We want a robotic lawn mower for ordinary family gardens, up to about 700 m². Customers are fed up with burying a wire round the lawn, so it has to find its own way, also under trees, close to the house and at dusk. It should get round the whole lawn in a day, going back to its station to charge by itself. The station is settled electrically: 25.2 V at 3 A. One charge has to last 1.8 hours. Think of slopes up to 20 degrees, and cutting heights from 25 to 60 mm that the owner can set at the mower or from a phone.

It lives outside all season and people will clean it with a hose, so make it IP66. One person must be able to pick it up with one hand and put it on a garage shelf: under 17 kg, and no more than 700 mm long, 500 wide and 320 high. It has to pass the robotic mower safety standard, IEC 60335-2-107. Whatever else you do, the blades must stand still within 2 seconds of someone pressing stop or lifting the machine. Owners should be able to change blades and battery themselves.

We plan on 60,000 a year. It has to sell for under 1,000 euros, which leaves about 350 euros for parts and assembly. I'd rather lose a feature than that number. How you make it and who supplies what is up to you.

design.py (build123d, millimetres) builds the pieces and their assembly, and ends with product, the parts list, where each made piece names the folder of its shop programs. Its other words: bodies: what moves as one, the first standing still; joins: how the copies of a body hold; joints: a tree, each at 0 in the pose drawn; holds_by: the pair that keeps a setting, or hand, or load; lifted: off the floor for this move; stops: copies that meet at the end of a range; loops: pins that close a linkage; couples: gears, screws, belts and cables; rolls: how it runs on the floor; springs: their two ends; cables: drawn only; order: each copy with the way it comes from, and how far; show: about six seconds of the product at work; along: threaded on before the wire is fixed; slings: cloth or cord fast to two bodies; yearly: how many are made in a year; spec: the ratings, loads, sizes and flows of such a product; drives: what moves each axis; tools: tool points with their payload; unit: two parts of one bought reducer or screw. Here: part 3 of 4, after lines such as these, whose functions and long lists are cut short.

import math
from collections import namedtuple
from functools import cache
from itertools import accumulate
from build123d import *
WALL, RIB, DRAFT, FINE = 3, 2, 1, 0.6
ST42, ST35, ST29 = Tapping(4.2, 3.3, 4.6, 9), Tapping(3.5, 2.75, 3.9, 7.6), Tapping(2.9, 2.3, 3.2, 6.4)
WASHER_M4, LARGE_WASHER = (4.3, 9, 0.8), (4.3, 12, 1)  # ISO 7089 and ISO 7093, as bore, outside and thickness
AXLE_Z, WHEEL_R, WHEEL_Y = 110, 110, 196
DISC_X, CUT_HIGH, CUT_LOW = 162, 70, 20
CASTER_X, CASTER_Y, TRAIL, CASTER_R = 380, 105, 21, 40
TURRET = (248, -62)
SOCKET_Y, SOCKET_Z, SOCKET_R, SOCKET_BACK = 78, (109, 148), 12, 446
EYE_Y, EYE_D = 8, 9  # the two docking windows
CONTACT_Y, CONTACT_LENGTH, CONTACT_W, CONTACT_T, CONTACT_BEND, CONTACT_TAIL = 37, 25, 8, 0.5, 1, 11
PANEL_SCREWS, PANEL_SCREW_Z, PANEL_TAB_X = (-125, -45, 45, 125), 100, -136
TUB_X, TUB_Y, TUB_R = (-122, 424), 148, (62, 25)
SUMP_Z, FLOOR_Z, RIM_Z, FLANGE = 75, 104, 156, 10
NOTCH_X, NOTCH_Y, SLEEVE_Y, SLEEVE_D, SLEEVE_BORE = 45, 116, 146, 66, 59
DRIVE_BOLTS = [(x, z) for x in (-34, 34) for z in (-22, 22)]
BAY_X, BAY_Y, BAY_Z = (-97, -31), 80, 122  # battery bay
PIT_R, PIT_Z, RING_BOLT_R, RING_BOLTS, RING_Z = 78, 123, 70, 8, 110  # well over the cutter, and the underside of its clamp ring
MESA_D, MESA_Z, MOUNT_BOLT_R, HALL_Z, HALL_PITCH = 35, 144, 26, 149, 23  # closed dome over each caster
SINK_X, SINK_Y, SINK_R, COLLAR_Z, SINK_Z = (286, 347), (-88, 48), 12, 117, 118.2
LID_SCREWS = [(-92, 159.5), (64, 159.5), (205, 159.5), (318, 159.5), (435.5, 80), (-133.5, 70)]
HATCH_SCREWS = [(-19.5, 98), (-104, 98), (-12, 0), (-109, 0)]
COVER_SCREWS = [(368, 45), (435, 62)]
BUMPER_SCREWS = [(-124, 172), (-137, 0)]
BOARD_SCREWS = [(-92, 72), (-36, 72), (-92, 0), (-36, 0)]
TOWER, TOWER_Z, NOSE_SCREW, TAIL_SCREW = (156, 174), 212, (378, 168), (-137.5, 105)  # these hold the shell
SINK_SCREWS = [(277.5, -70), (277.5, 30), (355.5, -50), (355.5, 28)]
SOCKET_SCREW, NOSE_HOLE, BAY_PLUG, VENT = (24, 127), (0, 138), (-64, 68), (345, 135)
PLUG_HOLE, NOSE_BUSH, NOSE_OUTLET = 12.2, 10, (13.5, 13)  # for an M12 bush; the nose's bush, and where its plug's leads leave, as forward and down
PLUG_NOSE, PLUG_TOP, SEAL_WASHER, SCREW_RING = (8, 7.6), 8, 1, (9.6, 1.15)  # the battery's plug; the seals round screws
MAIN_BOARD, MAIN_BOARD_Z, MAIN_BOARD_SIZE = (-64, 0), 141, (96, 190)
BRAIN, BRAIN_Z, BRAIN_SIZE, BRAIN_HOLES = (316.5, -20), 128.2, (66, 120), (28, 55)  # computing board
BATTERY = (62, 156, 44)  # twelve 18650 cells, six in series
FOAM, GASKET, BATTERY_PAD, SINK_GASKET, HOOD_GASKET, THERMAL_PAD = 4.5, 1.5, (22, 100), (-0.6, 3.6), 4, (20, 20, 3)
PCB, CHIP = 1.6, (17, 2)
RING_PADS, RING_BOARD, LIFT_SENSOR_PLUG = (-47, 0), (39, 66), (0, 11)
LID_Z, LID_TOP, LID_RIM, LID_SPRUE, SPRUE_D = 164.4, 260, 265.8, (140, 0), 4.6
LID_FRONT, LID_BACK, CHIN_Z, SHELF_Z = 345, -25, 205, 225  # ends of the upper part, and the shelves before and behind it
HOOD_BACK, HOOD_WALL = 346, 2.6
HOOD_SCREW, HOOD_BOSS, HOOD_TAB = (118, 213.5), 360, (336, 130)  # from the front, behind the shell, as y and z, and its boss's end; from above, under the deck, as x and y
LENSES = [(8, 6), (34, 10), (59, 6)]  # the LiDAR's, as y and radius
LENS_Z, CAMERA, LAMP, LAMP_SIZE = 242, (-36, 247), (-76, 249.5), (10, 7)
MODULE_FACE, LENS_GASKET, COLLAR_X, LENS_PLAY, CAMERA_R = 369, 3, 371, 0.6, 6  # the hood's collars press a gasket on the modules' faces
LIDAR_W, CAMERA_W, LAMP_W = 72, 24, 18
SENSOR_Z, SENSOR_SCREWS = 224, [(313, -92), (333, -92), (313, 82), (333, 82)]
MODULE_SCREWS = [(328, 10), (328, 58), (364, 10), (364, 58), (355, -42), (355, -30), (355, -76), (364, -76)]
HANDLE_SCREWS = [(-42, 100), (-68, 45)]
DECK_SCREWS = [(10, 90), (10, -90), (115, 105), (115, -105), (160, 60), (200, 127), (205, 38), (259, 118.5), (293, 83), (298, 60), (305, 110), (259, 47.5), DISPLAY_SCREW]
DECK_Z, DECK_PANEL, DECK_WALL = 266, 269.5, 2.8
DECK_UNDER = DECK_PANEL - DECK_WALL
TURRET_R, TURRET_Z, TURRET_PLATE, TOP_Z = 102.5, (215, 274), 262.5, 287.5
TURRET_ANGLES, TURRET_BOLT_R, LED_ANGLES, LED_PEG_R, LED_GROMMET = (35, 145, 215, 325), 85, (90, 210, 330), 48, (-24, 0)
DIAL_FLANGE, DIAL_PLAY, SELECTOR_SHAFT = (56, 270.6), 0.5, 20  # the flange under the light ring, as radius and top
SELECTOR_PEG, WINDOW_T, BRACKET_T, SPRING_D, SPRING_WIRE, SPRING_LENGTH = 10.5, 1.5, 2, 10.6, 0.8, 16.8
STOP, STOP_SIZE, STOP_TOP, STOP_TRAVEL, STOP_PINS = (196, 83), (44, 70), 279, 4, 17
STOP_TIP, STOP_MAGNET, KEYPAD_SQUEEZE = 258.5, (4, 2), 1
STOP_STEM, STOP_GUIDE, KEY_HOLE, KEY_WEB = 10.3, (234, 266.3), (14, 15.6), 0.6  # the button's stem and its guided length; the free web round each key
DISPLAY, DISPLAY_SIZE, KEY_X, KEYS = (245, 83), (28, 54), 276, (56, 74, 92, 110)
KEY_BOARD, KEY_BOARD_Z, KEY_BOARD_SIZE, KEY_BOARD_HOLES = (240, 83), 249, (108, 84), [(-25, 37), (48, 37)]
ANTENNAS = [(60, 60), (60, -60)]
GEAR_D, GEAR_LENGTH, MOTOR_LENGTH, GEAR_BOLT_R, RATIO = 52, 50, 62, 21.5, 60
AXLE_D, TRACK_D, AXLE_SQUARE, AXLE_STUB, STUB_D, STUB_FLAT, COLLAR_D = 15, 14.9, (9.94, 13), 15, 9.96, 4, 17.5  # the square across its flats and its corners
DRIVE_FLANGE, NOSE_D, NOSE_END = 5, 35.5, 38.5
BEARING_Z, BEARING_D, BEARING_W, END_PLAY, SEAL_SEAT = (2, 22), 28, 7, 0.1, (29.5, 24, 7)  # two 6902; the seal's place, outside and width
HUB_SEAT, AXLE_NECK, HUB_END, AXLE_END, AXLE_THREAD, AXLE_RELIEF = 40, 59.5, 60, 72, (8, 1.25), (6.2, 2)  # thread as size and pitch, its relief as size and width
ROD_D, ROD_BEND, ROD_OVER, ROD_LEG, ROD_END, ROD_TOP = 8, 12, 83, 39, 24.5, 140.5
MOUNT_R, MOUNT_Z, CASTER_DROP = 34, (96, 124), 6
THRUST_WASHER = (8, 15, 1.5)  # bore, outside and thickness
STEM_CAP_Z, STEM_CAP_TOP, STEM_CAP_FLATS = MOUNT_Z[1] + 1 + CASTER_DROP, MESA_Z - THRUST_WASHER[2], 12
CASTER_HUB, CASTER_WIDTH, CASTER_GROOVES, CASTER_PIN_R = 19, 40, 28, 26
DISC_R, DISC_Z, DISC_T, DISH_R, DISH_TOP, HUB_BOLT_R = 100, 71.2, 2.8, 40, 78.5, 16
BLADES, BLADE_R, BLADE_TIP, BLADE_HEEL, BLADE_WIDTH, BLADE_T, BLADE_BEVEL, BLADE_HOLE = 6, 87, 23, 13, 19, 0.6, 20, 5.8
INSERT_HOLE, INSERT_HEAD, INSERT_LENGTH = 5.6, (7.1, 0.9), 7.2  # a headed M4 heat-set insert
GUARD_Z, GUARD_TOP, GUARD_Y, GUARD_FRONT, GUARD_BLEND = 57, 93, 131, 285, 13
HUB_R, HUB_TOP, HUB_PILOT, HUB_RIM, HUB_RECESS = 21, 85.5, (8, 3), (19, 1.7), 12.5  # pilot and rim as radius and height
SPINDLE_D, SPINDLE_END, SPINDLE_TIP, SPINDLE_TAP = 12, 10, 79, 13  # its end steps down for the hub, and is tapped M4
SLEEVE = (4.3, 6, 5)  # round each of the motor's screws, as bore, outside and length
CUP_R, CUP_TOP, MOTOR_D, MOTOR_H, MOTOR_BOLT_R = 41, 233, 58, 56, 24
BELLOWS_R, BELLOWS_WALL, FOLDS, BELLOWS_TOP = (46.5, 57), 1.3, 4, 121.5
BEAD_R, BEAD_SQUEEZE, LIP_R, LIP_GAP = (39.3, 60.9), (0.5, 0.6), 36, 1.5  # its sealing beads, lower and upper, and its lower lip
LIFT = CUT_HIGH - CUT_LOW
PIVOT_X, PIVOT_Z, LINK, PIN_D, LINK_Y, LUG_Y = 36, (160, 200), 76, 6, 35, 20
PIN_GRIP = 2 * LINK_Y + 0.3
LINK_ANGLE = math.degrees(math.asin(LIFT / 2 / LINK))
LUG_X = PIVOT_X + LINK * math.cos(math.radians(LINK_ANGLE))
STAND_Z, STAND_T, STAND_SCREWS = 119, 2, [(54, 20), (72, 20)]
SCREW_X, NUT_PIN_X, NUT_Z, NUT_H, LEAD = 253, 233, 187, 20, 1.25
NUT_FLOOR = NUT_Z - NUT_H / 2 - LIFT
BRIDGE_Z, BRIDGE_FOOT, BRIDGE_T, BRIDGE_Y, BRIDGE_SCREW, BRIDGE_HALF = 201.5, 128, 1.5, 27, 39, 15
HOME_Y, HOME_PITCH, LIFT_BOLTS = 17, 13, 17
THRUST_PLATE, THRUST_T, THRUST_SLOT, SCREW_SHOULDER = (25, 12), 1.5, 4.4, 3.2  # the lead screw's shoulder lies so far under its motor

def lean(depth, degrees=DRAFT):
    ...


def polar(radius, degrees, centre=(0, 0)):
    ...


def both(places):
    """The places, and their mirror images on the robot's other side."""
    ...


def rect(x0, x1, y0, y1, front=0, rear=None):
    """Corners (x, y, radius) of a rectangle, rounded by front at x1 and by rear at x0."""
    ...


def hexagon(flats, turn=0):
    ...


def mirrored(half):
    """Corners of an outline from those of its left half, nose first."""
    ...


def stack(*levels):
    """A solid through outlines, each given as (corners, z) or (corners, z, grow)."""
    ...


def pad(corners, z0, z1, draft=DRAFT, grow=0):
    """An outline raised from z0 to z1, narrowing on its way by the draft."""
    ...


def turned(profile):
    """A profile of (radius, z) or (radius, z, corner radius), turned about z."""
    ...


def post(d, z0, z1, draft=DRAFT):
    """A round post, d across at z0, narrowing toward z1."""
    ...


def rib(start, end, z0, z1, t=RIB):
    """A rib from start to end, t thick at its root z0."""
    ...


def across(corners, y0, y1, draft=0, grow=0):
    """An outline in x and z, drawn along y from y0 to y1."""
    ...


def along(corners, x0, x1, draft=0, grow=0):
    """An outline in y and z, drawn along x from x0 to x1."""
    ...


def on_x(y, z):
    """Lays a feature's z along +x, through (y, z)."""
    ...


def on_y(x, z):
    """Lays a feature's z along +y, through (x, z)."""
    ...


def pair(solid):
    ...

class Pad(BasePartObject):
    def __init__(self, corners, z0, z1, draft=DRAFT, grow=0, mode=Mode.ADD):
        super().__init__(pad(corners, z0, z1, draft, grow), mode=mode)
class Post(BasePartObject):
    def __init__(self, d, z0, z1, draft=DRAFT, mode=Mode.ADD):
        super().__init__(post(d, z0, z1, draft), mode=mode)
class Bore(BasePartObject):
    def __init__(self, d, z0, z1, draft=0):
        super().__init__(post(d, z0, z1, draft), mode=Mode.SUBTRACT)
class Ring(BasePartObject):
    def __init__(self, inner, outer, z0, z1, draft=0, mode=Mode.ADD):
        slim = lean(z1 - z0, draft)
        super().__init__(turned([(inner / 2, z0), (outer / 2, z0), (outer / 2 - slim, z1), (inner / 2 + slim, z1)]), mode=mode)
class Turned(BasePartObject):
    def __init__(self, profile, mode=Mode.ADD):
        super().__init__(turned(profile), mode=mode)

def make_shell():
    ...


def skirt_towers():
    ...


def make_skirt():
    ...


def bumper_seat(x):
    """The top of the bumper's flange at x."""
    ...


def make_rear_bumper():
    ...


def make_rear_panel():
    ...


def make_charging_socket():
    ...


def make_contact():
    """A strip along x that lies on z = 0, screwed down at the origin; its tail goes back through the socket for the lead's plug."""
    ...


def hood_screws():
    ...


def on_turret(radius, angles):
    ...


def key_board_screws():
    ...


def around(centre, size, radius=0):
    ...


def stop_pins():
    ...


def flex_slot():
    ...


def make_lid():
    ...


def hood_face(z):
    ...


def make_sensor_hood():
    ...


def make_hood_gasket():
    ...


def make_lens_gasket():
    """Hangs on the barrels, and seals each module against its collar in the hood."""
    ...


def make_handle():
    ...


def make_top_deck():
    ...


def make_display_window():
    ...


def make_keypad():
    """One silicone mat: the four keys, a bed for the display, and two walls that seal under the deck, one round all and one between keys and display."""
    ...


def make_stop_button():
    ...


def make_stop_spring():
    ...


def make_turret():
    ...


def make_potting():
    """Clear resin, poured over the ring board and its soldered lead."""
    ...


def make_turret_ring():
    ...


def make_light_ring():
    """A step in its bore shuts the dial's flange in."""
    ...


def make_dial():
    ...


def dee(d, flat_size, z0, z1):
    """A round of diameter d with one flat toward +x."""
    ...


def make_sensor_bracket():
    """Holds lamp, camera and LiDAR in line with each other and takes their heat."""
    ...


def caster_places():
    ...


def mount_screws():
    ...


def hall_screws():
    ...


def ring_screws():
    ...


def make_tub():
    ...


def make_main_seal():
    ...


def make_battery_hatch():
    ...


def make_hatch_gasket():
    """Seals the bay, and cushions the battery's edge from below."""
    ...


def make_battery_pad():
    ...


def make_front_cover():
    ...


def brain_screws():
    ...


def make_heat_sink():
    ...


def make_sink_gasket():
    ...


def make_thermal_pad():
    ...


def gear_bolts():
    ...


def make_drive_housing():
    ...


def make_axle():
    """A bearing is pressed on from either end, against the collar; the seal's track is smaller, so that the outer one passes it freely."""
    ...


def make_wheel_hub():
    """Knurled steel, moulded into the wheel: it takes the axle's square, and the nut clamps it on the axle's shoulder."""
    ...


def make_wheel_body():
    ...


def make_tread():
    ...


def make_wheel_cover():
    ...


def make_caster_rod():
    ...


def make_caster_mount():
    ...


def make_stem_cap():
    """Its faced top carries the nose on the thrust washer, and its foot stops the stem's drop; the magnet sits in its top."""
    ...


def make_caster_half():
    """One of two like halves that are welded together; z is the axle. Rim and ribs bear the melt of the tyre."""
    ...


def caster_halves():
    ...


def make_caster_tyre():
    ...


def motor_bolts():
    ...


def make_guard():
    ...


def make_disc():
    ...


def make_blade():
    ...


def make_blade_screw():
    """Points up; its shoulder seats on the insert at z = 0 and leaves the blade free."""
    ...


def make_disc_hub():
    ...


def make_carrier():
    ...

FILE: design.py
def link_blank():
    """A ribbed fork along x, from the fixed pivot at the origin to the carrier's."""
    back, fork = LINK_Y - STAND_T - 0.3, LUG_Y + 0.3
    plan = mirrored([(LINK - 9, fork, 0), (LINK + 7, fork, 0), (LINK + 7, LINK_Y, 0), (56, LINK_Y, 0), (50, back, 0), (-7, back, 0)])
    with BuildPart() as link:
        add(stack((plan, -6, -0.1), (plan, 0), (plan, 6, -0.1)))
        add(across([(-6.3, -6.1, 5.9), (LINK + 6.3, -6.1, 5.9), (LINK + 6.3, 6.1, 5.9), (-6.3, 6.1, 5.9)], -40, 40), mode=Mode.INTERSECT)
        pockets = [rect(6, 35, 1, back - 2.4, 1.5), [(37, 1, 1.5), (LINK - 11.4, 1, 1.5), (LINK - 11.4, fork + 2.4, 1.5), (LINK - 5.4, fork + 2.4, 1.5),
                                                       (LINK - 5.4, LINK_Y - 2.4, 1.5), (57, LINK_Y - 2.4), (51, back - 2.4), (37, back - 2.4, 1.5)]]
        add([solid for line in pockets for way in (1, -1) for solid in pair(pad(line, way * 1.3, way * 7, -DRAFT))], mode=Mode.SUBTRACT)
        add(link_pins(), mode=Mode.SUBTRACT)
    return link.part


def link_pins():
    return [half for x, y in ((0, 0), (LINK, LUG_Y - 2)) for half in pair(on_y(x, 0) * post(PIN_D - 1 + lean(2 * y, FINE), y, 90, -FINE))]


@cache
def make_link():
    with BuildPart() as link:
        add(link_blank())
        with Locations(on_y(0, 0), on_y(LINK, 0)):
            Bore(PIN_D + 0.1, -LINK_Y - 1, LINK_Y + 1)
    return link.part


def make_pivot_pin():
    """The head bears at z = 0; an E-clip takes the groove."""
    r, grip = PIN_D / 2, PIN_GRIP
    with BuildPart() as pin:
        Turned([(0, -2), (4.6, -2), (5, -1.6), (5, 0), (r, 0), (r, grip), (2.5, grip), (2.5, grip + 0.75), (r, grip + 0.75), (r, grip + 2.5), (r - 0.5, grip + 3), (0, grip + 3)])
    return pin.part


def stand_cheek():
    """One cheek of the pivot stand, in x and z."""
    return [(46, STAND_Z), (80, STAND_Z), (80, STAND_Z + 12), (PIVOT_X + 10, PIVOT_Z[1] + 10, 6), (PIVOT_X - 10, PIVOT_Z[1] + 10, 6), (PIVOT_X - 10, PIVOT_Z[0] - 10, 6), (46, STAND_Z + 12)]


def make_pivot_stand():
    t, y, z = STAND_T, LINK_Y, STAND_Z
    with BuildPart() as stand:
        add(along([(-y, 220), (-y, z, 2 * t), (y, z, 2 * t), (y, 220), (y - t, 220), (y - t, z + t, t), (t - y, z + t, t), (t - y, 220)], 0, 100))
        add(across(stand_cheek(), -y - 1, y + 1), mode=Mode.INTERSECT)
        with Locations(*[on_y(PIVOT_X, height) for height in PIVOT_Z]):
            Bore(PIN_D + 0.15, -y, y)
        with Locations(*both(STAND_SCREWS)):
            Bore(ST42.clear, z, z + t)
    return stand.part


def bridge_holes():
    """Through the bridge's top, as x, y and diameter about the lead screw: the motor's pilot and screws, and the home switch's screws."""
    return [(0, 0, 8.6), *[(side * LIFT_BOLTS / 2, 0, 3.3) for side in (1, -1)], *[(side * HOME_PITCH / 2, HOME_Y, 3.3) for side in (1, -1)]]


def make_motor_bridge():
    t, y, foot, top, toe = BRIDGE_T, BRIDGE_Y, BRIDGE_FOOT, BRIDGE_Z, BRIDGE_SCREW + 8
    left = [(y + t, top + t, 2 * t), (y + t, foot + t, t), (toe, foot + t), (toe, foot), (y, foot, 2 * t), (y, top, t)]
    with BuildPart() as bridge:
        add(along([*left, *[(-p[0], *p[1:]) for p in left[::-1]]], -BRIDGE_HALF, BRIDGE_HALF))
        for x, y, d in bridge_holes():
            with Locations((x, y)):
                Bore(d, top, top + t)
        with Locations(*both([(0, BRIDGE_SCREW)])):
            Bore(ST42.clear, foot, foot + t)
    return bridge.part


def thrust_plate_line():
    """Its slot takes the lead screw's neck from the side."""
    a, b, slot = THRUST_PLATE[0] / 2, THRUST_PLATE[1] / 2, THRUST_SLOT / 2
    return [(-a, -b, 2), (-slot, -b, 0.8), (-slot, slot, 2), (slot, slot, 2), (slot, -b, 0.8), (a, -b, 2), (a, b, 2), (-a, b, 2)]


def make_thrust_plate():
    """Bronze; when the guard meets the ground, the lead screw's shoulder bears here, and the bridge takes the thrust in place of the motor's gears."""
    with BuildPart() as plate:
        Pad(thrust_plate_line(), 0, THRUST_T, 0)
        with Locations((LIFT_BOLTS / 2, 0), (-LIFT_BOLTS / 2, 0)):
            Bore(3.3, 0, THRUST_T)
    return plate.part


def nut_blank():
    """About the lead screw, with its pin's level at z = 0: a fork for the carrier's fin, and a wing for the home magnet."""
    half, pin = NUT_H / 2, NUT_PIN_X - SCREW_X
    with BuildPart() as nut:
        Post(13.4, -half, half, FINE)
        add(pair(pad(rect(pin - 5.5, -3.6, 2.4, 5.6), -half, 6, FINE)))
        Pad(rect(-1.3, 1.3, 5, HOME_Y - 3.6), -half, 2, FINE)
        with Locations((0, HOME_Y)):
            Post(10.4, -half, 4, FINE)
            Bore(6.1, 4, 1)
            Bore(4.6, -half, -1, FINE)
        Bore(6.5, -half, half, FINE)
    return nut.part


@cache
def make_lift_nut():
    with BuildPart() as nut:
        add(nut_blank())
        Bore(8, -NUT_H / 2, NUT_H / 2)
        with Locations(on_y(NUT_PIN_X - SCREW_X, 0)):
            Bore(5, -7, 7)
    return nut.part


@cache
def make_bellows():
    """A narrow bead on each flange seals it: the upper one behind the tub's lip, the lower one under the cup's wall."""
    (inner, outer), t, low, high, (lower, upper) = BELLOWS_R, BELLOWS_WALL, GUARD_TOP, BELLOWS_TOP, BEAD_R
    pitch, ridge, crest = (high - low - 4) / FOLDS, low + LIP_GAP + BEAD_SQUEEZE[0], PIT_Z + BEAD_SQUEEZE[1]
    outside = [p for k in range(FOLDS) for z in [low + 1.3 + k * pitch] for p in ((inner + t, z + 0.5), (outer, z + pitch / 2 - 1.6), (outer, z + pitch / 2 + 1.6), (inner + t, z + pitch - 0.5))]
    inside = [p for k in range(FOLDS) for z in [low + 1.3 + k * pitch] for p in ((inner, z + 0.5 + t), (outer - t, z + pitch / 2 - 0.4), (outer - t, z + pitch / 2 + 0.4), (inner, z + pitch - 0.5 - t))]
    with BuildPart() as bellows:
        Turned([(LIP_R, low), (inner + t, low), *outside, (inner + t, high - t), (upper + 1.5, high - t), (upper + 1.5, high), (upper + 0.5, crest), (upper - 0.5, crest), (upper - 1.5, high),
                (inner, high), *inside[::-1], (inner, low + t), (lower + 1, low + t), (lower + 0.4, ridge), (lower - 0.4, ridge), (lower - 1, low + t), (LIP_R, low + t)])
    return bellows.part


def make_clamp_ring():
    """A deep channel: its inner wall presses the bellows' bead, its outer wall bears on the tub, and the tub's bosses stand between them."""
    (inner, outer), floor, top = (BEAD_R[1], PIT_R - 2.6), RING_Z + WALL, BELLOWS_TOP - BELLOWS_WALL
    with BuildPart() as ring:
        Turned([(inner - 1.6, RING_Z), (outer + 1.2, RING_Z), (outer + 1, PIT_Z), (outer - 1, PIT_Z), (outer - 1.2, floor), (inner + 1.6, floor), (inner + 1.45, top), (inner - 1.45, top)])
        with PolarLocations(0, RING_BOLTS):
            add(rib((inner, 0), (outer, 0), floor - 1, top - 1))
        with PolarLocations(RING_BOLT_R, RING_BOLTS, 180 / RING_BOLTS):
            Bore(ST35.clear + 0.3, RING_Z, floor)
    return ring.part


# ---------------------------------------------------------------- circuit boards, bare

def about(centre, places):
    return [(x - centre[0], y - centre[1]) for x, y in places]


def main_board_line():
    """Has a notch at its left end for the battery's lead."""
    a, b, y = MAIN_BOARD_SIZE[0] / 2, MAIN_BOARD_SIZE[1] / 2, BAY_PLUG[1] - 12
    return [(-a, -b, 4), (a, -b, 4), (a, b, 4), (7, b, 2), (7, y, 6), (-7, y, 6), (-7, b, 2), (-a, b, 4)]


def make_main_board():
    with BuildPart() as board:
        Pad(main_board_line(), 0, PCB, 0)
        with Locations(*about(MAIN_BOARD, both(BOARD_SCREWS))):
            Bore(ST29.clear, 0, PCB)
    return board.part


def make_computing_board():
    with BuildPart() as board:
        Pad(around((0, 0), BRAIN_SIZE, 3), 0, PCB, 0)
        with Locations(*about(BRAIN, brain_screws())):
            Bore(ST29.clear, 0, PCB)
    return board.part


def key_board_line():
    """Has a notch for the stop button's sleeve."""
    a, b, x, half = KEY_BOARD_SIZE[0] / 2, KEY_BOARD_SIZE[1] / 2, STOP[0] - KEY_BOARD[0], STOP_STEM / 2 + 3.3
    return [(-a, -b, 3), (a, -b, 3), (a, b, 3), (-a, b, 3), (-a, half, 2), (x + half, half, 8), (x + half, -half, 8), (-a, -half, 2)]

def make_key_board():
    with BuildPart() as board:
        Pad(key_board_line(), 0, PCB, 0)
        with Locations((-KEY_BOARD[0], -KEY_BOARD[1])):  # the display's flex comes through to its socket on the underside
            Pad(flex_slot(), 0, PCB, 0, mode=Mode.SUBTRACT)
        with Locations(*both(KEY_BOARD_HOLES)):
            Bore(ST29.clear, 0, PCB)
    return board.part


def make_ring_board():
    with BuildPart() as board:
        Ring(2 * RING_BOARD[0], 2 * RING_BOARD[1], 0, PCB)
        with Locations(*[polar(LED_PEG_R, angle) for angle in LED_ANGLES]):
            Bore(ST29.clear, 0, PCB)
    return board.part


def lift_sensor_line():
    return rect(-16, 16, -6, 16, 2)


def make_lift_sensor_board():
    with BuildPart() as board:
        Pad(lift_sensor_line(), 0, PCB, 0)
        with Locations((HALL_PITCH / 2, 0), (-HALL_PITCH / 2, 0)):
            Bore(ST29.clear, 0, PCB)
    return board.part


# ---------------------------------------------------------------- standard parts

@cache
def make_tapping_screw(d, length):
    r, head, high = d / 2, 0.95 * d, 0.83 * d
    with BuildPart() as screw:
        Turned([(0, -length), (0.2 * r, -length), (r, 0.8 * d - length), (r, 0), (head, 0), (head, 0.58 * high), (0.65 * head, high), (0, high)])
        with PolarLocations(0, 2, 0, 180):
            Pad(around((0, 0), (d, 0.22 * d)), high, 0.4 * high, 0, mode=Mode.SUBTRACT)
    return screw.part


@cache
def make_button_screw(d, length):
    r, head, high = d / 2, 0.95 * d, 0.55 * d
    with BuildPart() as screw:  # ISO 7380
        Turned([(0, -length), (0.78 * r, -length), (r, 0.12 * d - length), (r, 0), (head, 0), (head, 0.15 * high), (0.9 * head, 0.4 * high), (0.41 * head, high), (0, high)])
        Pad(hexagon((d + 1) / 2), high, 0.4 * high, 0, mode=Mode.SUBTRACT)
    return screw.part


@cache
def make_cap_screw(d, length):
    r, head = d / 2, 0.75 * d + 0.5
    with BuildPart() as screw:  # ISO 4762
        Turned([(0, -length), (0.78 * r, -length), (r, 0.12 * d - length), (r, 0), (head, 0), (head, 0.9 * d), (0.9 * head, d), (0, d)])
        Pad(hexagon(d / 2 + 1), d, 0.45 * d, 0, mode=Mode.SUBTRACT)
    return screw.part


def make_set_screw():
    with BuildPart() as screw:  # ISO 4026 M4x12
        Turned([(0, -12), (1.55, -12), (2, -11.5), (2, 0), (0, 0)])
        Pad(hexagon(2), 0, -3, 0, mode=Mode.SUBTRACT)
    return screw.part


def make_wheel_nut():
    with BuildPart() as nut:  # ISO 7040 M8
        Pad(hexagon(13), 0, 6.8, 0)
        Post(12.2, 6.8, 9.2, 20)
        Bore(8, 0, 9.2)
    return nut.part


def make_ring(bore, outside, width):
    """A washer or a spacer that stands on z = 0."""
    with BuildPart() as ring:
        Ring(bore, outside, 0, width)
    return ring.part


def make_race(bore, outside, width):
    """A bearing's ring that stands on z = 0."""
    with BuildPart() as race:
        Turned(rect(bore / 2, outside / 2, 0, width, 0.3))
    return race.part


def make_pin(d, length):
    """A dowel or a disc magnet that stands on z = 0."""
    with BuildPart() as pin:
        Turned([(0, 0), (d / 2 - 0.2, 0), (d / 2, 0.2), (d / 2, length - 0.2), (d / 2 - 0.2, length), (0, length)])
    return pin.part


def make_insert():
    """As melted in; its head's face lies on z = 0."""
    r, (head, thick) = INSERT_HOLE / 2 + 0.04, INSERT_HEAD
    with BuildPart() as insert:
        Turned([(2, 0), (head / 2, 0), (head / 2, -thick), (r, -thick), (r, 0.8 - INSERT_LENGTH), (r - 0.1, -INSERT_LENGTH), (2, -INSERT_LENGTH)])
    return insert.part


def make_e_clip():
    with BuildPart() as clip:  # DIN 6799, groove 5
        Ring(5, 11, 0, 0.7)
        Pad([(0, -2.05), (2, -2.05), (6, -2.7), (6, 2.7), (2, 2.05), (0, 2.05)], 0, 0.7, 0, mode=Mode.SUBTRACT)
    return clip.part


def make_o_ring(bore, cord):
    with BuildPart() as ring:
        Torus((bore + cord) / 2, cord / 2)
    return ring.part


def make_shaft_seal(d, outside):
    """Type AS, 7 wide, as it sits on its shaft; the air side lies on z = 0."""
    r, rim = d / 2, outside / 2
    with BuildPart() as seal:
        Turned([(rim - 0.4, 0), (rim, 0.7), (rim, 6.3), (rim - 0.4, 7), (rim - 1.3, 7), (rim - 1.4, 2), (r + 2.1, 2), (r + 1.8, 3), (r + 2.8, 4.6), (r + 2.1, 6.6), (r + 1.6, 6.6), (r, 5), (r + 1.4, 2), (r, 0.7),
                (r, 0.3), (r + 1.5, 0)])
    return seal.part


def make_bush(bore, length, flange):
    """A flanged plain bush as pressed in; the flange's underside lies on z = 0."""
    r = bore / 2 + 0.03
    with BuildPart() as bush:
        Turned([(r, 1 - length), (bore / 2 + 0.55, 1 - length), (bore / 2 + 1, 1.8 - length), (bore / 2 + 1, 0), (flange / 2, 0), (flange / 2, 1), (r + 0.3, 1), (r, 0.7)])
    return bush.part


def make_axle_cap():
    """A push-on cap with its toothed washer."""
    with BuildPart() as cap:
        Turned([(ROD_D / 2, 1.1), (7.3, 0), (8, 0), (8, 2.2), (4.6, 6.3, 6), (0, 6.3), (0, 5.9), (4.4, 5.9, 5.6), (7.6, 2.05), (7.6, 0.25), (ROD_D / 2, 1.4)])
    return cap.part


def make_grommet():
    with BuildPart() as grommet:  # for a 12 mm hole in a 3 mm wall, whose outer face lies on z = 0; its membrane grips the lead
        Turned([(4, 2), (8, 2, 0.8), (8, 0), (6.3, 0), (6.3, -WALL), (6.8, -WALL), (6.8, -WALL - 0.4), (5, -WALL - 3), (1.5, -WALL - 3), (1.5, -WALL - 1.8), (4, -WALL - 1)])
    return grommet.part


def make_vent():
    with BuildPart() as vent:
        Turned([(1.2, -7), (1.7, -7), (2.3, -WALL - 0.6), (2.3, -WALL), (2, -WALL), (2, 0), (5, 0), (5, 2.5, 1), (0, 2.5), (0, 1.5), (1.2, 1.5)])
        with PolarLocations(0, 2, 0, 180):
            Pad(around((0, 0), (6, 0.9)), -7, 0, 0, mode=Mode.SUBTRACT)
    return vent.part


# ---------------------------------------------------------------- bought units

def wound_core(outside, bore, z0, z1):
    """A motor's nine-slot stator with its coils."""
    with BuildPart(mode=Mode.PRIVATE) as core:
        Ring(outside - 6, outside, z0, z1)
        with PolarLocations(0, 9):
            Pad(rect(bore / 2, outside / 2 - 2, -2.5, 2.5), z0, z1, 0)
            Pad(rect(bore / 2 + 1.5, outside / 2 - 3.6, -4.4, 4.4, 1), z0 - 3, z1 + 3, 0)
    return core.part


def make_gear_case():
    """The two-stage planetary's ring and its front flange; its pilot shuts the inner bearing in."""
    r = GEAR_D / 2
    with BuildPart() as case:
        Turned([(9.05, 0), (12, 0), (12, BEARING_Z[0]), (13.95, BEARING_Z[0]), (13.95, 0), (r - 0.5, 0), (r, -0.5), (r, -GEAR_LENGTH), (3.05, -GEAR_LENGTH), (3.05, 4 - GEAR_LENGTH),
                (r - 4, 4 - GEAR_LENGTH), (r - 4, -9), (9.05, -9)])
        with Locations(*gear_bolts()):
            Bore(4, 0, -8.5)
    return case.part


def make_planet_carrier():
    with BuildPart() as carrier:
        Turned([(0, -0.1), (9, -0.1), (9, -9.2), (21, -9.2), (21, -16.5), (0, -16.5)])
        Post(10, -16.5, -28, 0)
        Post(42, -28, -32, 0)
        with PolarLocations(13.6, 3):
            Post(16.4, -16.5, -27.5, 0)
            Post(16.4, -32, -44, 0)
        Bore(10, 0, -1.2)
        add(Rot(0, 0, 90) * dee(10, 9.02, -1.2, -AXLE_STUB - 0.5), mode=Mode.SUBTRACT)
    return carrier.part


def make_drive_can():
    r, front, back = GEAR_D / 2, -GEAR_LENGTH, -GEAR_LENGTH - MOTOR_LENGTH
    with BuildPart() as can:
        Turned([(r, front), (r, back, 2), (0, back), (0, back + 3), (3.05, back + 3), (3.05, back + 9), (9, back + 9), (9, back + 3), (r - 2, back + 3), (r - 2, front)])
    return can.part


def make_drive_stator():
    with BuildPart() as stator:
        add(wound_core(GEAR_D - 4, 25, -GEAR_LENGTH - 43, -GEAR_LENGTH - 9))
    return stator.part


def make_drive_rotor():
    """With the first stage's sun wheel on its shaft."""
    front, back = -GEAR_LENGTH, -GEAR_LENGTH - MOTOR_LENGTH
    with BuildPart() as rotor:
        Turned([(0, -32.2), (5.2, -32.2), (5.2, -45.8), (3, -45.8), (3, front - 9), (12, front - 9), (12, front - 43), (3, front - 43), (3, back + 3.2), (0, back + 3.2)])
    return rotor.part


def make_blade_motor_case():
    """Stands on z = 0; its pilot shuts the lip seal in."""
    r, h = MOTOR_D / 2, MOTOR_H
    with BuildPart() as case:
        Turned([(7, -1.5), (10.95, -1.5), (10.95, 0), (r, 0), (r, h, 2), (0, h), (0, h - 2), (14, h - 2), (14, h - 10), (17, h - 10), (17, h - 2), (r - 2, h - 2), (r - 2, 9), (14, 9), (14, 1), (7, 1)])
        with Locations(*motor_bolts()):
            Bore(4, 0, 8)
    return case.part


def make_blade_stator():
    with BuildPart() as stator:
        add(wound_core(MOTOR_D - 4, 29, 14, MOTOR_H - 15))
    return stator.part


def make_blade_rotor():
    """A screw in its end draws the hub against its shoulder."""
    r, end, tip, shoulder = SPINDLE_D / 2 - 0.01, SPINDLE_END / 2 - 0.01, SPINDLE_TIP - GUARD_TOP - WALL, HUB_TOP - GUARD_TOP - WALL
    with BuildPart() as rotor:
        Turned([(0, tip), (end - 0.5, tip), (end, tip + 0.5), (end, shoulder), (r - 0.15, shoulder), (r, shoulder + 0.6), (r, 9.1), (7.5, 9.1), (7.5, 14), (14, 14), (14, MOTOR_H - 15),
                (7.5, MOTOR_H - 15), (7.5, MOTOR_H - 10.1), (r, MOTOR_H - 10.1), (r, MOTOR_H - 2.5), (0, MOTOR_H - 2.5)])
        Pad(rect(-9, 1 - SPINDLE_END / 2, -9, 9), tip, shoulder - 0.5, 0, mode=Mode.SUBTRACT)  # flat for the hub's set screw
        Bore(4, tip, tip + SPINDLE_TAP)
    return rotor.part


def make_lift_motor():
    with BuildPart() as motor:
        Turned([(2.05, -BRIDGE_T), (4.25, -BRIDGE_T), (4.25, 0), (12.5, 0), (12.5, 21), (12.2, 21), (12.2, 48, 1), (0, 48), (0, 10), (2.05, 10)])
        with Locations((LIFT_BOLTS / 2, 0), (-LIFT_BOLTS / 2, 0)):
            Bore(3, 0, 6)
    return motor.part


def make_lead_screw():
    """The lift motor's own shaft, about its flange; its foot runs in a bush."""
    foot = NUT_FLOOR - BRIDGE_Z - BRIDGE_T
    with BuildPart() as screw:
        Turned([(0, foot - 7.5), (2.5, foot - 7.5), (3, foot - 7), (3, foot + 0.1), (4, foot + 0.1), (4, -SCREW_SHOULDER), (2, -SCREW_SHOULDER), (2, 9.8), (0, 9.8)])
    return screw.part


def make_home_switch():
    with BuildPart() as switch:
        Pad(around((0, 0), (HOME_PITCH + 7, 9), 2), -8, 0, 0)
        with Locations((HOME_PITCH / 2, 0), (-HOME_PITCH / 2, 0)):
            Bore(3, 0, -5.5)
    return switch.part


def make_battery_case():
    line = around((0, 0), BATTERY[:2], 6)
    with BuildPart() as case:
        Pad(line, 0, BATTERY[2] - 2, 0)
        Pad(line, 2, BATTERY[2] - 2, 0, -2, mode=Mode.SUBTRACT)
    return case.part


def make_battery_lid():
    """With the socket that takes the bay's plug."""
    (d, deep), top = PLUG_NOSE, BATTERY[2]
    with BuildPart() as lid:
        Pad(around((0, 0), BATTERY[:2], 6), top - 2, top, 0)
        with Locations((0, BAY_PLUG[1])):
            Post(d + 2, top - 2, top - deep - 1.4, 0)
            Turned([(0, top), (d / 2 + 0.6, top), (d / 2, top - 0.6), (d / 2, top - deep - 0.4), (0, top - deep - 0.4)], mode=Mode.SUBTRACT)
    return lid.part


def make_battery_strap():
    """The loop that the pack is pulled out by; it lies folded above the hatch."""
    with BuildPart() as strap:
        add(along([(-50, 0), (-36, 0), (-28, -1.6), (28, -1.6), (36, 0), (50, 0), (50, -0.6), (36.1, -0.6), (28.1, -2.2), (-28.1, -2.2), (-36.1, -0.6), (-50, -0.6)], -10, 10))
    return strap.part


def make_nose_socket():
    """Fitted from inside, with its leads and their plugs; the wall's outer face lies on z = 0."""
    with BuildPart() as socket:
        Turned([(0, NOSE_BUSH), (5.4, NOSE_BUSH), (6, NOSE_BUSH - 0.6), (6, -WALL), (8, -WALL), (8, -WALL - 2.5), (5.5, -WALL - 2.5), (4, -WALL - 6), (0, -WALL - 6)])
    return socket.part


def make_nose_plug():
    forward, down_ = NOSE_OUTLET
    with BuildPart() as plug:
        Turned([(6, 3), (7.5, 3), (7.5, NOSE_BUSH + 1), (5.5, NOSE_BUSH + 1), (5.5, forward + 4, 2), (0, forward + 4), (0, NOSE_BUSH), (6, NOSE_BUSH)])
        add(on_y(0, forward) * post(6.6, 0, -down_, 0))
    return plug.part


def make_battery_plug():
    """Its flange, with the panel seal, lies on z = 0; the pack is pushed onto its nose."""
    r, tip = PLUG_NOSE[0] / 2, SUMP_Z + BATTERY[2] - PLUG_NOSE[1] - BAY_Z - WALL
    with BuildPart() as plug:
        Turned([(0, PLUG_TOP), (4, PLUG_TOP), (5.5, 2.5), (8, 2.5), (8, 0), (6, 0), (6, -WALL - 2.5), (r, -WALL - 2.5), (r, tip + 1.5), (r - 1, tip), (0, tip)])
    return plug.part


def make_battery_cells():
    """Twelve cells in their holder, welded to their strips, and the protection board."""
    with BuildPart() as cells:
        with Locations(*[on_y(x, z) for x in (-19, 0, 19) for z in (11.2, 30.2)]):
            Post(18.4, -72, -7, 0)
            Post(18.4, -6, 59, 0)
        end = BATTERY[1] / 2 - 2
        for y0, y1 in ((-end, -72), (-7, -6), (59, 62), (end - 2.5, end)):
            Pad(rect(-25, 25, y0, y1), 2, BATTERY[2] - 2, 0)
        Pad(rect(2 - BATTERY[0] / 2, BATTERY[0] / 2 - 2, 61, end - 4), 2, 6, 0)
        Pad(rect(-25, 25, 61, end), 2, 4, 0)
    return cells.part


def module_body(back, y, width, high):
    """A sensor's case on the bracket, with the tapped holes that fall under it."""
    holes = [Pos(*p) * post(3, SENSOR_Z, SENSOR_Z + 5.5, 0) for p in MODULE_SCREWS if abs(p[1] - y) < width / 2]
    return pad(rect(back, MODULE_FACE, y - width / 2, y + width / 2, 1, 2), SENSOR_Z, SENSOR_Z + high, 0).cut(*holes)


def barrel(y, z, r, end):
    return on_x(y, z) * turned([(0, MODULE_FACE), (r, MODULE_FACE), (r, end - 0.6), (r - 0.6, end), (0, end)])


def make_lidar():
    with BuildPart() as lidar:
        add(module_body(320, LENSES[1][0], LIDAR_W, 31))
        add([barrel(y, LENS_Z, r, hood_face(LENS_Z) - 2.5) for y, r in LENSES])
    return lidar.part


def make_lens(r):
    with BuildPart() as glass:
        Turned([(0, 0), (r, 0), (r, 0.6), (r / 2, 1.8, 0.9 * r), (0, 1.8)])
    return glass.part


def make_camera():
    with BuildPart() as camera:
        add(module_body(348, CAMERA[0], CAMERA_W, 32))
        add(barrel(*CAMERA, CAMERA_R, hood_face(CAMERA[1]) - 7))
    return camera.part


def make_lamp():
    with BuildPart() as lamp:
        add(module_body(350, LAMP[0], LAMP_W, 32))
    return lamp.part


def make_lamp_lens():
    with BuildPart() as guide:
        add(along(around(LAMP, LAMP_SIZE, 1), MODULE_FACE, hood_face(LAMP[1]) - 0.6))
    return guide.part


def make_dock_sensor():
    """Two infrared eyes; z runs forward from the socket's back."""
    with BuildPart() as sensor:
        Pad(around((0, 0), (28.6, 9.6), 1.2), 2, 18, 0)
        with Locations((EYE_Y, 0), (-EYE_Y, 0)):
            Post(EYE_D - 0.2, 18, 19.6, 0)
    return sensor.part


def make_block(size, high):
    """A flat unit that lies on z = 0: the display, an antenna, the processor."""
    with BuildPart() as unit:
        Pad(around((0, 0), size, 1), 0, high, 0)
    return unit.part


def make_selector_body():
    """A rotary switch, with its shoulder on z = 0."""
    with BuildPart() as body:
        Turned([(0, -14.5), (13, -14.5), (13, -8.7), (12.2, -8.7), (12.2, 0), (5, 0), (5, 7.5), (4.5, 8), (3.05, 8), (3.05, -4.1), (0, -4.1)])
        with Locations((SELECTOR_PEG, 0)):
            Post(2.8, 0, 1.8, 0)
        with PolarLocations(10.75, 12, 15):
            Pad(around((0, 0), (0.5, 1.2)), -14.5, -18.3, 0)
    return body.part


def make_selector_shaft():
    with BuildPart() as shaft:
        Post(6, -4, 10, 0)
        add(dee(6, 4.5, 10, SELECTOR_SHAFT))
    return shaft.part


def make_panel_nut(d, flats, high):
    with BuildPart() as nut:
        Pad(hexagon(flats), 0, high, 0)
        Bore(d, 0, high)
    return nut.part


# ---------------------------------------------------------------- where things stand; of a pair, the left one comes first

FLIP = Rot(180, 0, 0)
SIDES = [Location(), Rot(0, 0, 180)]
DRIVES = [side * on_y(0, AXLE_Z) * Pos(0, 0, SLEEVE_Y) for side in SIDES]
WHEELS = [side * on_y(0, AXLE_Z) * Pos(0, 0, WHEEL_Y) for side in SIDES]
CASTER_AXLES = [stem * on_y(-TRAIL, CASTER_R) for stem in caster_places()]
SPINDLE, BLADE_MOTOR = Pos(DISC_X, 0), Pos(DISC_X, 0, GUARD_TOP + WALL)
BLADE_PIVOTS = [SPINDLE * Rot(0, 0, 360 / BLADES * k) * Pos(BLADE_R, 0, DISC_Z) for k in range(BLADES)]
PIVOTS = [(PIVOT_X, z) for z in PIVOT_Z] + [(LUG_X, z + LIFT / 2) for z in PIVOT_Z]
LIFT_MOTOR, NUT = Pos(SCREW_X, 0, BRIDGE_Z + BRIDGE_T), Pos(SCREW_X, 0, NUT_Z)
CONTACTS = [on_x(0, SOCKET_SCREW[1]) * side * Pos(CONTACT_Y, 0, SOCKET_BACK + WALL) for side in SIDES]
BAY = (sum(BAY_X) / 2, 0)
LID_UNDER, NOSE_WALL = LID_TOP - WALL, TUB_X[1] - lean(RIM_Z - NOSE_HOLE[1])
NOSE_PLACE = Pos(NOSE_WALL, *NOSE_HOLE) * Rot(0, DRAFT, 0) * on_x(0, 0)  # square to the drafted wall
SLEEVE_Z = GUARD_TOP + WALL - SLEEVE[2]


def down(places, z):
    return [Pos(x, y, z) for x, y in places]


def up(places, z):
    return [Pos(x, y, z) * FLIP for x, y in places]


def shifted(centre, places):
    return [(centre[0] + x, centre[1] + y) for x, y in places]


# For each job, its screw and where the heads bear
FIXINGS = {
    "gearboxes": ("Cap screw M4x12", [drive * Pos(*p, DRIVE_FLANGE + SEAL_WASHER) for drive in DRIVES for p in gear_bolts()]),
    "drives": ("Screw 4.2x16", [drive * Pos(*p, DRIVE_FLANGE) for drive in DRIVES for p in DRIVE_BOLTS]),
    "heat sink": ("Screw 3.5x13", down(SINK_SCREWS, SINK_Z + WALL)),
    "computing board": ("Button screw M3x6", down(brain_screws(), BRAIN_Z + PCB)),
    "main board": ("Screw 2.9x10", down(both(BOARD_SCREWS), MAIN_BOARD_Z + PCB)),
    "lift sensors": ("Screw 2.9x8", down(hall_screws(), HALL_Z + PCB)),
    "stand": ("Screw 4.2x13", down(both(STAND_SCREWS), STAND_Z + STAND_T)),
    "lift motor": ("Cap screw M3x8", up([(SCREW_X + side * LIFT_BOLTS / 2, 0) for side in (1, -1)], BRIDGE_Z - THRUST_T)),
    "home switch": ("Button screw M3x6", down([(SCREW_X + side * HOME_PITCH / 2, HOME_Y) for side in (1, -1)], BRIDGE_Z + BRIDGE_T)),
    "bridge": ("Screw 4.2x13", down(both([(SCREW_X, BRIDGE_SCREW)]), BRIDGE_FOOT + BRIDGE_T)),
    "clamp ring": ("Screw 3.5x13", up(ring_screws(), RING_Z)),
    "guard": ("Button screw M4x12", up(shifted((DISC_X, 0), motor_bolts()), SLEEVE_Z - WASHER_M4[2])),
    "hub": ("Button screw M4x12", up([(DISC_X, 0)], DISH_TOP - LARGE_WASHER[2])),
    "disc": ("Button screw M4x8", up([polar(HUB_BOLT_R, angle, (DISC_X, 0)) for angle in (0, 120, 240)], DISH_TOP - DISC_T)),
    "turret": ("Screw 3.5x16", up(on_turret(TURRET_BOLT_R, TURRET_ANGLES), LID_UNDER - SEAL_WASHER)),
    "handle": ("Screw 4.2x13", down(both(HANDLE_SCREWS), SHELF_Z + WALL)),
    "deck": ("Screw 2.9x10", up(DECK_SCREWS, LID_UNDER - SEAL_WASHER)),
    "key board": ("Screw 2.9x8", up(key_board_screws(), KEY_BOARD_Z)),
    "sensors": ("Button screw M3x6", up(MODULE_SCREWS, SENSOR_Z - BRACKET_T)),
    "bracket": ("Screw 4.2x13", up(SENSOR_SCREWS, SENSOR_Z - BRACKET_T)),
    "hood": ("Screw 3.5x13", [place * Pos(0, 0, HOOD_BOSS + WALL + SEAL_WASHER) for place in hood_screws()]),
    "hood tabs": ("Screw 3.5x13", down(both([HOOD_TAB]), LID_TOP + HOOD_WALL)),
    "lid": ("Screw 3.5x13", up(both(LID_SCREWS), RIM_Z - WASHER_M4[2])),
    "hatch": ("Screw 3.5x13", up(both(HATCH_SCREWS), SUMP_Z - WALL)),
    "shell": ("Screw 4.2x16", up(both([TOWER]), TOWER_Z - WALL) + up(both([TAIL_SCREW]), RIM_Z)),
    "skirt": ("Screw 4.2x16", up(skirt_towers(), RIM_Z - WALL)),
    "panel": ("Screw 3.5x10", [on_x(y, PANEL_SCREW_Z) * Pos(0, 0, PANEL_TAB_X + WALL) for y in PANEL_SCREWS]),
    "bumper": ("Screw 4.2x13", [Pos(x, y, bumper_seat(x) - WALL) * FLIP for x, y in both(BUMPER_SCREWS)]),
    "contacts": ("Screw 2.9x8", [contact * Pos(0, 0, CONTACT_T) for contact in CONTACTS]),
    "socket": ("Screw 3.5x13", [on_x(side * SOCKET_SCREW[0], SOCKET_SCREW[1]) * Pos(0, 0, SOCKET_BACK + WALL) for side in (1, -1)]),
    "front cover": ("Screw 3.5x13", up(both(COVER_SCREWS), FLOOR_Z - WALL)),
    "casters": ("Screw 3.5x13", up(mount_screws(), FLOOR_Z - WALL))}


def heads(screw):
    return [place for kind, places in FIXINGS.values() if kind == screw for place in places]


def under_heads(job, thickness=SEAL_WASHER):
    return [place * Pos(0, 0, -thickness) for place in FIXINGS[job][1]]


if __name__ == "__main__":
    assembly = Compound(children=[
        Location() * make_tub(),  # Tub-1
        Location() * make_shell(),  # Shell-1
        Location() * make_skirt(),  # Skirt-1
        Location() * make_rear_bumper(),  # Rear bumper-1
        Location() * make_rear_panel(),  # Rear panel-1
        Location() * make_front_cover(),  # Front cover-1
        Location() * make_charging_socket(),  # Charging socket-1
        *[place * make_contact() for place in CONTACTS],  # Contact
        on_x(0, SOCKET_SCREW[1]) * Pos(0, 0, SOCKET_BACK) * make_dock_sensor(),  # Dock sensor-1
        Location() * make_main_seal(),  # Main seal-1
        NOSE_PLACE * make_nose_socket(),  # Nose socket-1
        NOSE_PLACE * make_nose_plug(),  # Nose plug-1
        Pos(*TURRET, LID_TOP) * Pos(*LED_GROMMET) * make_grommet(),  # Grommet-1
        Pos(*BAY_PLUG, BAY_Z + WALL) * make_battery_plug(),  # Battery plug-1
        *[place * make_panel_nut(12, 14, 2) for place in (Pos(*BAY_PLUG, BAY_Z) * FLIP, NOSE_PLACE)],  # Plug nut
        *[place * make_vent() for place in down(both([VENT]), FLOOR_Z + WALL)],  # Vent
        Pos(*BAY, SUMP_Z) * make_battery_case(),  # Battery case-1
        Pos(*BAY, SUMP_Z) * make_battery_lid(),  # Battery lid-1
        Pos(*BAY, SUMP_Z) * make_battery_cells(),  # Battery cells-1
        Pos(*BAY, SUMP_Z) * make_battery_strap(),  # Battery strap-1
        Pos(*BAY, SUMP_Z + BATTERY[2]) * make_battery_pad(),  # Battery pad-1
        Pos(0, 0, SUMP_Z - WALL) * make_hatch_gasket(),  # Hatch gasket-1
        Location() * make_battery_hatch(),  # Battery hatch-1
        Pos(*MAIN_BOARD, MAIN_BOARD_Z) * make_main_board(),  # Main board-1
        Pos(0, 0, SINK_Z - GASKET) * make_sink_gasket(),  # Sink gasket-1
        Location() * make_heat_sink(),  # Heat sink-1
        Pos(*BRAIN, BRAIN_Z - CHIP[1] - 2.8) * make_thermal_pad(),  # Thermal pad-1
        Pos(*BRAIN, BRAIN_Z - CHIP[1]) * make_block((CHIP[0], CHIP[0]), CHIP[1]),  # Processor-1
        Pos(*BRAIN, BRAIN_Z) * make_computing_board(),  # Computing board-1
        *[stem * Pos(0, 0, HALL_Z) * side * make_lift_sensor_board() for stem, side in zip(caster_places(), SIDES[::-1])],  # Lift sensor board
        Location() * make_lid(),  # Lid-1
        Location() * make_handle(),  # Handle-1
        Location() * make_top_deck(),  # Top deck-1
        Pos(0, 0, DECK_PANEL - WINDOW_T) * make_display_window(),  # Display window-1
        Pos(*DISPLAY, LID_TOP + 1.2) * make_block(DISPLAY_SIZE, DECK_UNDER - LID_TOP - 1.3),  # Display-1
        Location() * make_keypad(),  # Keypad-1
        Pos(*KEY_BOARD, KEY_BOARD_Z) * make_key_board(),  # Key board-1
        Pos(*STOP) * make_stop_button(),  # Stop button-1
        *[place * make_stop_spring() for place in down(stop_pins(), LID_TOP)],  # Stop spring
        *[place * make_pin(*STOP_MAGNET) for place in down(stop_pins(), STOP_TIP)],  # Stop magnet
        Pos(*TURRET) * make_turret(),  # Turret-1
        Pos(*TURRET) * make_turret_ring(),  # Turret ring-1
        Pos(*TURRET) * make_light_ring(),  # Light ring-1
        Pos(*TURRET, TURRET_PLATE) * make_ring_board(),  # Ring board-1
        Pos(*TURRET) * make_potting(),  # Potting-1
        Pos(*TURRET) * make_dial(),  # Dial-1
        Pos(*TURRET, LID_UNDER) * make_selector_body(),  # Selector body-1
        Pos(*TURRET, LID_UNDER) * make_selector_shaft(),  # Selector shaft-1
        Pos(*TURRET, LID_TOP) * make_panel_nut(10, 12, 2),  # Selector nut-1
        Pos(*ANTENNAS[0], LID_UNDER - 7) * make_block((35, 35), 7),  # Satellite antenna-1
        Pos(*ANTENNAS[1], LID_UNDER - 1) * make_block((45, 14), 1),  # Radio antenna-1
        Location() * make_sensor_bracket(),  # Sensor bracket-1
        Location() * make_lidar(),  # LiDAR-1
        on_x(LENSES[1][0], LENS_Z) * Pos(0, 0, hood_face(LENS_Z) - 2.5) * make_lens(LENSES[1][1] - 0.8),  # Receiver lens-1
        *[on_x(y, LENS_Z) * Pos(0, 0, hood_face(LENS_Z) - 2.5) * make_lens(r - 0.8) for y, r in LENSES[::2]],  # Emitter lens
        Location() * make_camera(),  # Camera-1
        on_x(*CAMERA) * Pos(0, 0, hood_face(CAMERA[1]) - 7) * make_lens(4),  # Camera lens-1
        Location() * make_lamp(),  # Lamp-1
        Location() * make_lamp_lens(),  # Lamp lens-1
        on_x(0, 0) * Pos(0, 0, LID_FRONT) * make_hood_gasket(),  # Hood gasket-1
        on_x(0, 0) * Pos(0, 0, MODULE_FACE) * make_lens_gasket(),  # Lens gasket-1
        Location() * make_sensor_hood(),  # Sensor hood-1
        *[drive * make_drive_housing() for drive in DRIVES],  # Drive housing
        *[drive * Pos(0, 0, 0.78) * make_o_ring(60, 2) for drive in DRIVES],  # O-ring
        *[drive * make_gear_case() for drive in DRIVES],  # Gear case
        *[drive * make_planet_carrier() for drive in DRIVES],  # Planet carrier
        *[drive * make_drive_can() for drive in DRIVES],  # Drive motor can
        *[drive * make_drive_stator() for drive in DRIVES],  # Drive stator
        *[drive * make_drive_rotor() for drive in DRIVES],  # Drive rotor
        *[drive * Pos(0, 0, z) * make_race(19.8, BEARING_D, BEARING_W) for drive in DRIVES for z in BEARING_Z],  # Bearing 6902 outer ring
        *[drive * Pos(0, 0, z) * make_race(AXLE_D, 19.2, BEARING_W) for drive in DRIVES for z in BEARING_Z],  # Bearing 6902 inner ring
        *[drive * Pos(0, 0, SEAL_SEAT[0] + SEAL_SEAT[2]) * FLIP * make_shaft_seal(TRACK_D, SEAL_SEAT[1]) for drive in DRIVES],  # Axle seal
        *[drive * make_axle() for drive in DRIVES],  # Axle
        *[wheel * make_wheel_hub() for wheel in WHEELS],  # Wheel hub
        *[wheel * make_wheel_body() for wheel in WHEELS],  # Wheel body
        *[wheel * make_tread() for wheel in WHEELS],  # Tread
        *[wheel * make_wheel_cover() for wheel in WHEELS],  # Wheel cover
        *[drive * Pos(0, 0, HUB_END) * make_ring(8.4, 16, 1.6) for drive in DRIVES],  # Wheel washer
        *[drive * Pos(0, 0, HUB_END + 1.6) * make_wheel_nut() for drive in DRIVES],  # Wheel nut
        *[stem * make_caster_mount() for stem in caster_places()],  # Caster mount
        *[stem * make_caster_rod() for stem in caster_places()],  # Caster rod
        *[stem * make_stem_cap() for stem in caster_places()],  # Stem cap
        *[stem * Pos(0, 0, STEM_CAP_TOP) * make_ring(*THRUST_WASHER) for stem in caster_places()],  # Thrust washer
        *[stem * end * make_bush(ROD_D, 7.5, 15) for stem in caster_places() for end in (Pos(0, 0, MOUNT_Z[1]), Pos(0, 0, MOUNT_Z[0]) * FLIP)],  # Stem bush
        *[axle * half * make_caster_half() for axle in CASTER_AXLES for half in caster_halves()],  # Caster half
        *[axle * make_caster_tyre() for axle in CASTER_AXLES],  # Caster tyre
        *[axle * half * Pos(0, 0, CASTER_HUB) * make_bush(ROD_D, 7.5, 15) for axle in CASTER_AXLES for half in caster_halves()],  # Wheel bush
        *[axle * Pos(0, 0, ROD_BEND - ROD_LEG) * make_ring(8.2, 13, 6.8) for axle in CASTER_AXLES],  # Caster spacer
        *[axle * Pos(0, 0, CASTER_HUB + 1.3) * make_axle_cap() for axle in CASTER_AXLES],  # Axle cap
        *[place * make_pin(6, 3) for place in (*down(both([(CASTER_X, CASTER_Y)]), ROD_TOP), NUT * Pos(0, HOME_Y, 1))],  # Magnet
        Location() * make_pivot_stand(),  # Pivot stand-1
        *[Pos(PIVOT_X, 0, z) * Rot(0, -LINK_ANGLE, 0) * make_link() for z in PIVOT_Z],  # Link

        *[on_y(*pivot) * Pos(0, 0, -LINK_Y) * make_pivot_pin() for pivot in PIVOTS],  # Pivot pin
        *[on_y(*pivot) * Pos(0, 0, LINK_Y + 0.3) * Rot(0, 0, 90) * make_e_clip() for pivot in PIVOTS],  # E-clip
        Pos(SCREW_X, 0) * make_motor_bridge(),  # Motor bridge-1
        LIFT_MOTOR * make_lift_motor(),  # Lift motor-1
        LIFT_MOTOR * make_lead_screw(),  # Lead screw-1
        Pos(SCREW_X, 0, BRIDGE_Z - THRUST_T) * make_thrust_plate(),  # Thrust plate-1
        Pos(SCREW_X, 0, NUT_FLOOR - 1) * make_bush(6, 8, 12),  # Foot bush-1
        Pos(SCREW_X, HOME_Y, BRIDGE_Z) * make_home_switch(),  # Home switch-1
        NUT * make_lift_nut(),  # Lift nut-1
        on_y(NUT_PIN_X, NUT_Z) * Pos(0, 0, -6) * make_pin(5, 12),  # Lift pin-1
        SPINDLE * make_carrier(),  # Carrier-1
        SPINDLE * make_bellows(),  # Bellows-1
        SPINDLE * make_clamp_ring(),  # Clamp ring-1
        SPINDLE * make_guard(),  # Guard-1
        SPINDLE * Pos(0, 0, HUB_TOP + 2) * make_shaft_seal(SPINDLE_D, 22),  # Spindle seal-1
        *[BLADE_MOTOR * Pos(*p, -SCREW_RING[1] / 2) * make_o_ring(SLEEVE[1], 1.5) for p in motor_bolts()],  # Motor O-ring
        *[SPINDLE * Pos(*p, SLEEVE_Z) * make_ring(*SLEEVE) for p in motor_bolts()],  # Motor sleeve
        BLADE_MOTOR * make_blade_motor_case(),  # Blade motor case-1
        BLADE_MOTOR * make_blade_stator(),  # Blade stator-1
        *[BLADE_MOTOR * Pos(0, 0, z) * make_race(SPINDLE_D + 0.04, 28, 8) for z in (1, MOTOR_H - 10)],  # Spindle bearing
        BLADE_MOTOR * make_blade_rotor(),  # Blade rotor-1
        SPINDLE * make_disc_hub(),  # Disc hub-1
        SPINDLE * on_x(0, (DISH_TOP + HUB_TOP) / 2) * Pos(0, 0, -11 - SPINDLE_END / 2) * FLIP * make_set_screw(),  # Set screw-1
        SPINDLE * make_disc(),  # Disc-1
        *[pivot * FLIP * make_insert() for pivot in BLADE_PIVOTS],  # Insert
        *[pivot * Pos(0, 0, CUT_HIGH - DISC_Z) * make_blade() for pivot in BLADE_PIVOTS],  # Blade
        *[pivot * make_blade_screw() for pivot in BLADE_PIVOTS],  # Blade screw
        *[place * make_ring(3.6, 7.5, SEAL_WASHER) for place in under_heads("deck")],  # Bonded seal M3
        *[place * make_ring(4.5, 7, SEAL_WASHER) for job in ("gearboxes", "turret", "hood") for place in under_heads(job)],  # Bonded seal M4
        *[place * make_ring(*WASHER_M4) for job in ("guard", "lid") for place in under_heads(job, WASHER_M4[2])],  # Washer M4
        *[place * make_ring(*LARGE_WASHER) for place in under_heads("hub", LARGE_WASHER[2])],  # Hub washer
        *[place * make_tapping_screw(2.9, 8) for place in heads("Screw 2.9x8")],  # Screw 2.9x8
        *[place * make_tapping_screw(2.9, 10) for place in heads("Screw 2.9x10")],  # Screw 2.9x10
        *[place * make_tapping_screw(3.5, 10) for place in heads("Screw 3.5x10")],  # Screw 3.5x10
        *[place * make_tapping_screw(3.5, 13) for place in heads("Screw 3.5x13")],  # Screw 3.5x13
        *[place * make_tapping_screw(3.5, 16) for place in heads("Screw 3.5x16")],  # Screw 3.5x16
        *[place * make_tapping_screw(4.2, 13) for place in heads("Screw 4.2x13")],  # Screw 4.2x13
        *[place * make_tapping_screw(4.2, 16) for place in heads("Screw 4.2x16")],  # Screw 4.2x16
        *[place * make_button_screw(3, 6) for place in heads("Button screw M3x6")],  # Button screw M3x6
        *[place * make_button_screw(4, 8) for place in heads("Button screw M4x8")],  # Button screw M4x8
        *[place * make_button_screw(4, 12) for place in heads("Button screw M4x12")],  # Button screw M4x12
        *[place * make_cap_screw(3, 8) for place in heads("Cap screw M3x8")],  # Cap screw M3x8
        *[place * make_cap_screw(4, 12) for place in heads("Cap screw M4x12")],  # Cap screw M4x12
    ])


# ---------------------------------------------------------------- the product

UP, DOWN, FRONT, BACK, LEFT, RIGHT = [0, 0, 1], [0, 0, -1], [1, 0, 0], [-1, 0, 0], [0, 1, 0], [0, -1, 0]
NOSE_WAY = [1, 0, -round(lean(1), 4)]
HANDS = [(1, "left", LEFT, RIGHT), (2, "right", RIGHT, LEFT)]  # copy number, side, outward and inward
BLUE_GREY, BLACK, COAL = "#a3b1c4 plastic", "#17181a plastic", "#26272a plastic"
DRIVE_UNIT = f"brushless planetary gear motor {GEAR_D} mm, 24 V 30 W, gearbox {RATIO}:1, 4 N m, with three Hall sensors"
BLADE_UNIT = f"brushless motor {MOTOR_D} mm, 24 V 100 W, 2500 rpm, with Hall sensors and thermistor"
LIFT_UNIT = "gear motor 25 mm, 24 V 5 W, 150 rpm, 0.15 N m, with M8 lead screw and Hall counter"
BATTERY_UNIT = "lithium-ion battery pack 21.6 V 6 Ah (6S2P 18650) with protection board, thermistor, socket and pull strap"
LIDAR_UNIT, CAMERA_UNIT, LAMP_UNIT = "solid-state LiDAR module 12 V 6 W", "camera module 140 deg, 5 V 1 W", "LED lamp module 12 V 2 W"
SELECTOR_UNIT = "rotary switch, 6 positions, 1 pole, M10 bush, IP67, with panel seal"


def made(name, material, finish, **words):
    return {name: {"folder": name.lower().replace(" ", "_"), "material": material, "finish": finish, **words}}


def bought(name, sold_as, material, finish, grams, **words):
    return {name: {"bought": sold_as, "material": material, "finish": finish, "grams": grams, **words}}


def threads(d, pitch, places, z0, z1, male=False):
    return [{"male": male, "d": d, "pitch": pitch, "from": [x, y, z0], "to": [x, y, z1]} for x, y in places]


def module_threads(y, width):
    return threads(3, 0.5, [p for p in MODULE_SCREWS if abs(p[1] - y) < width / 2], SENSOR_Z, SENSOR_Z + 5.5)


def copies(name, count, first=1):
    return [f"{name}-{k}" for k in range(first, first + count)]
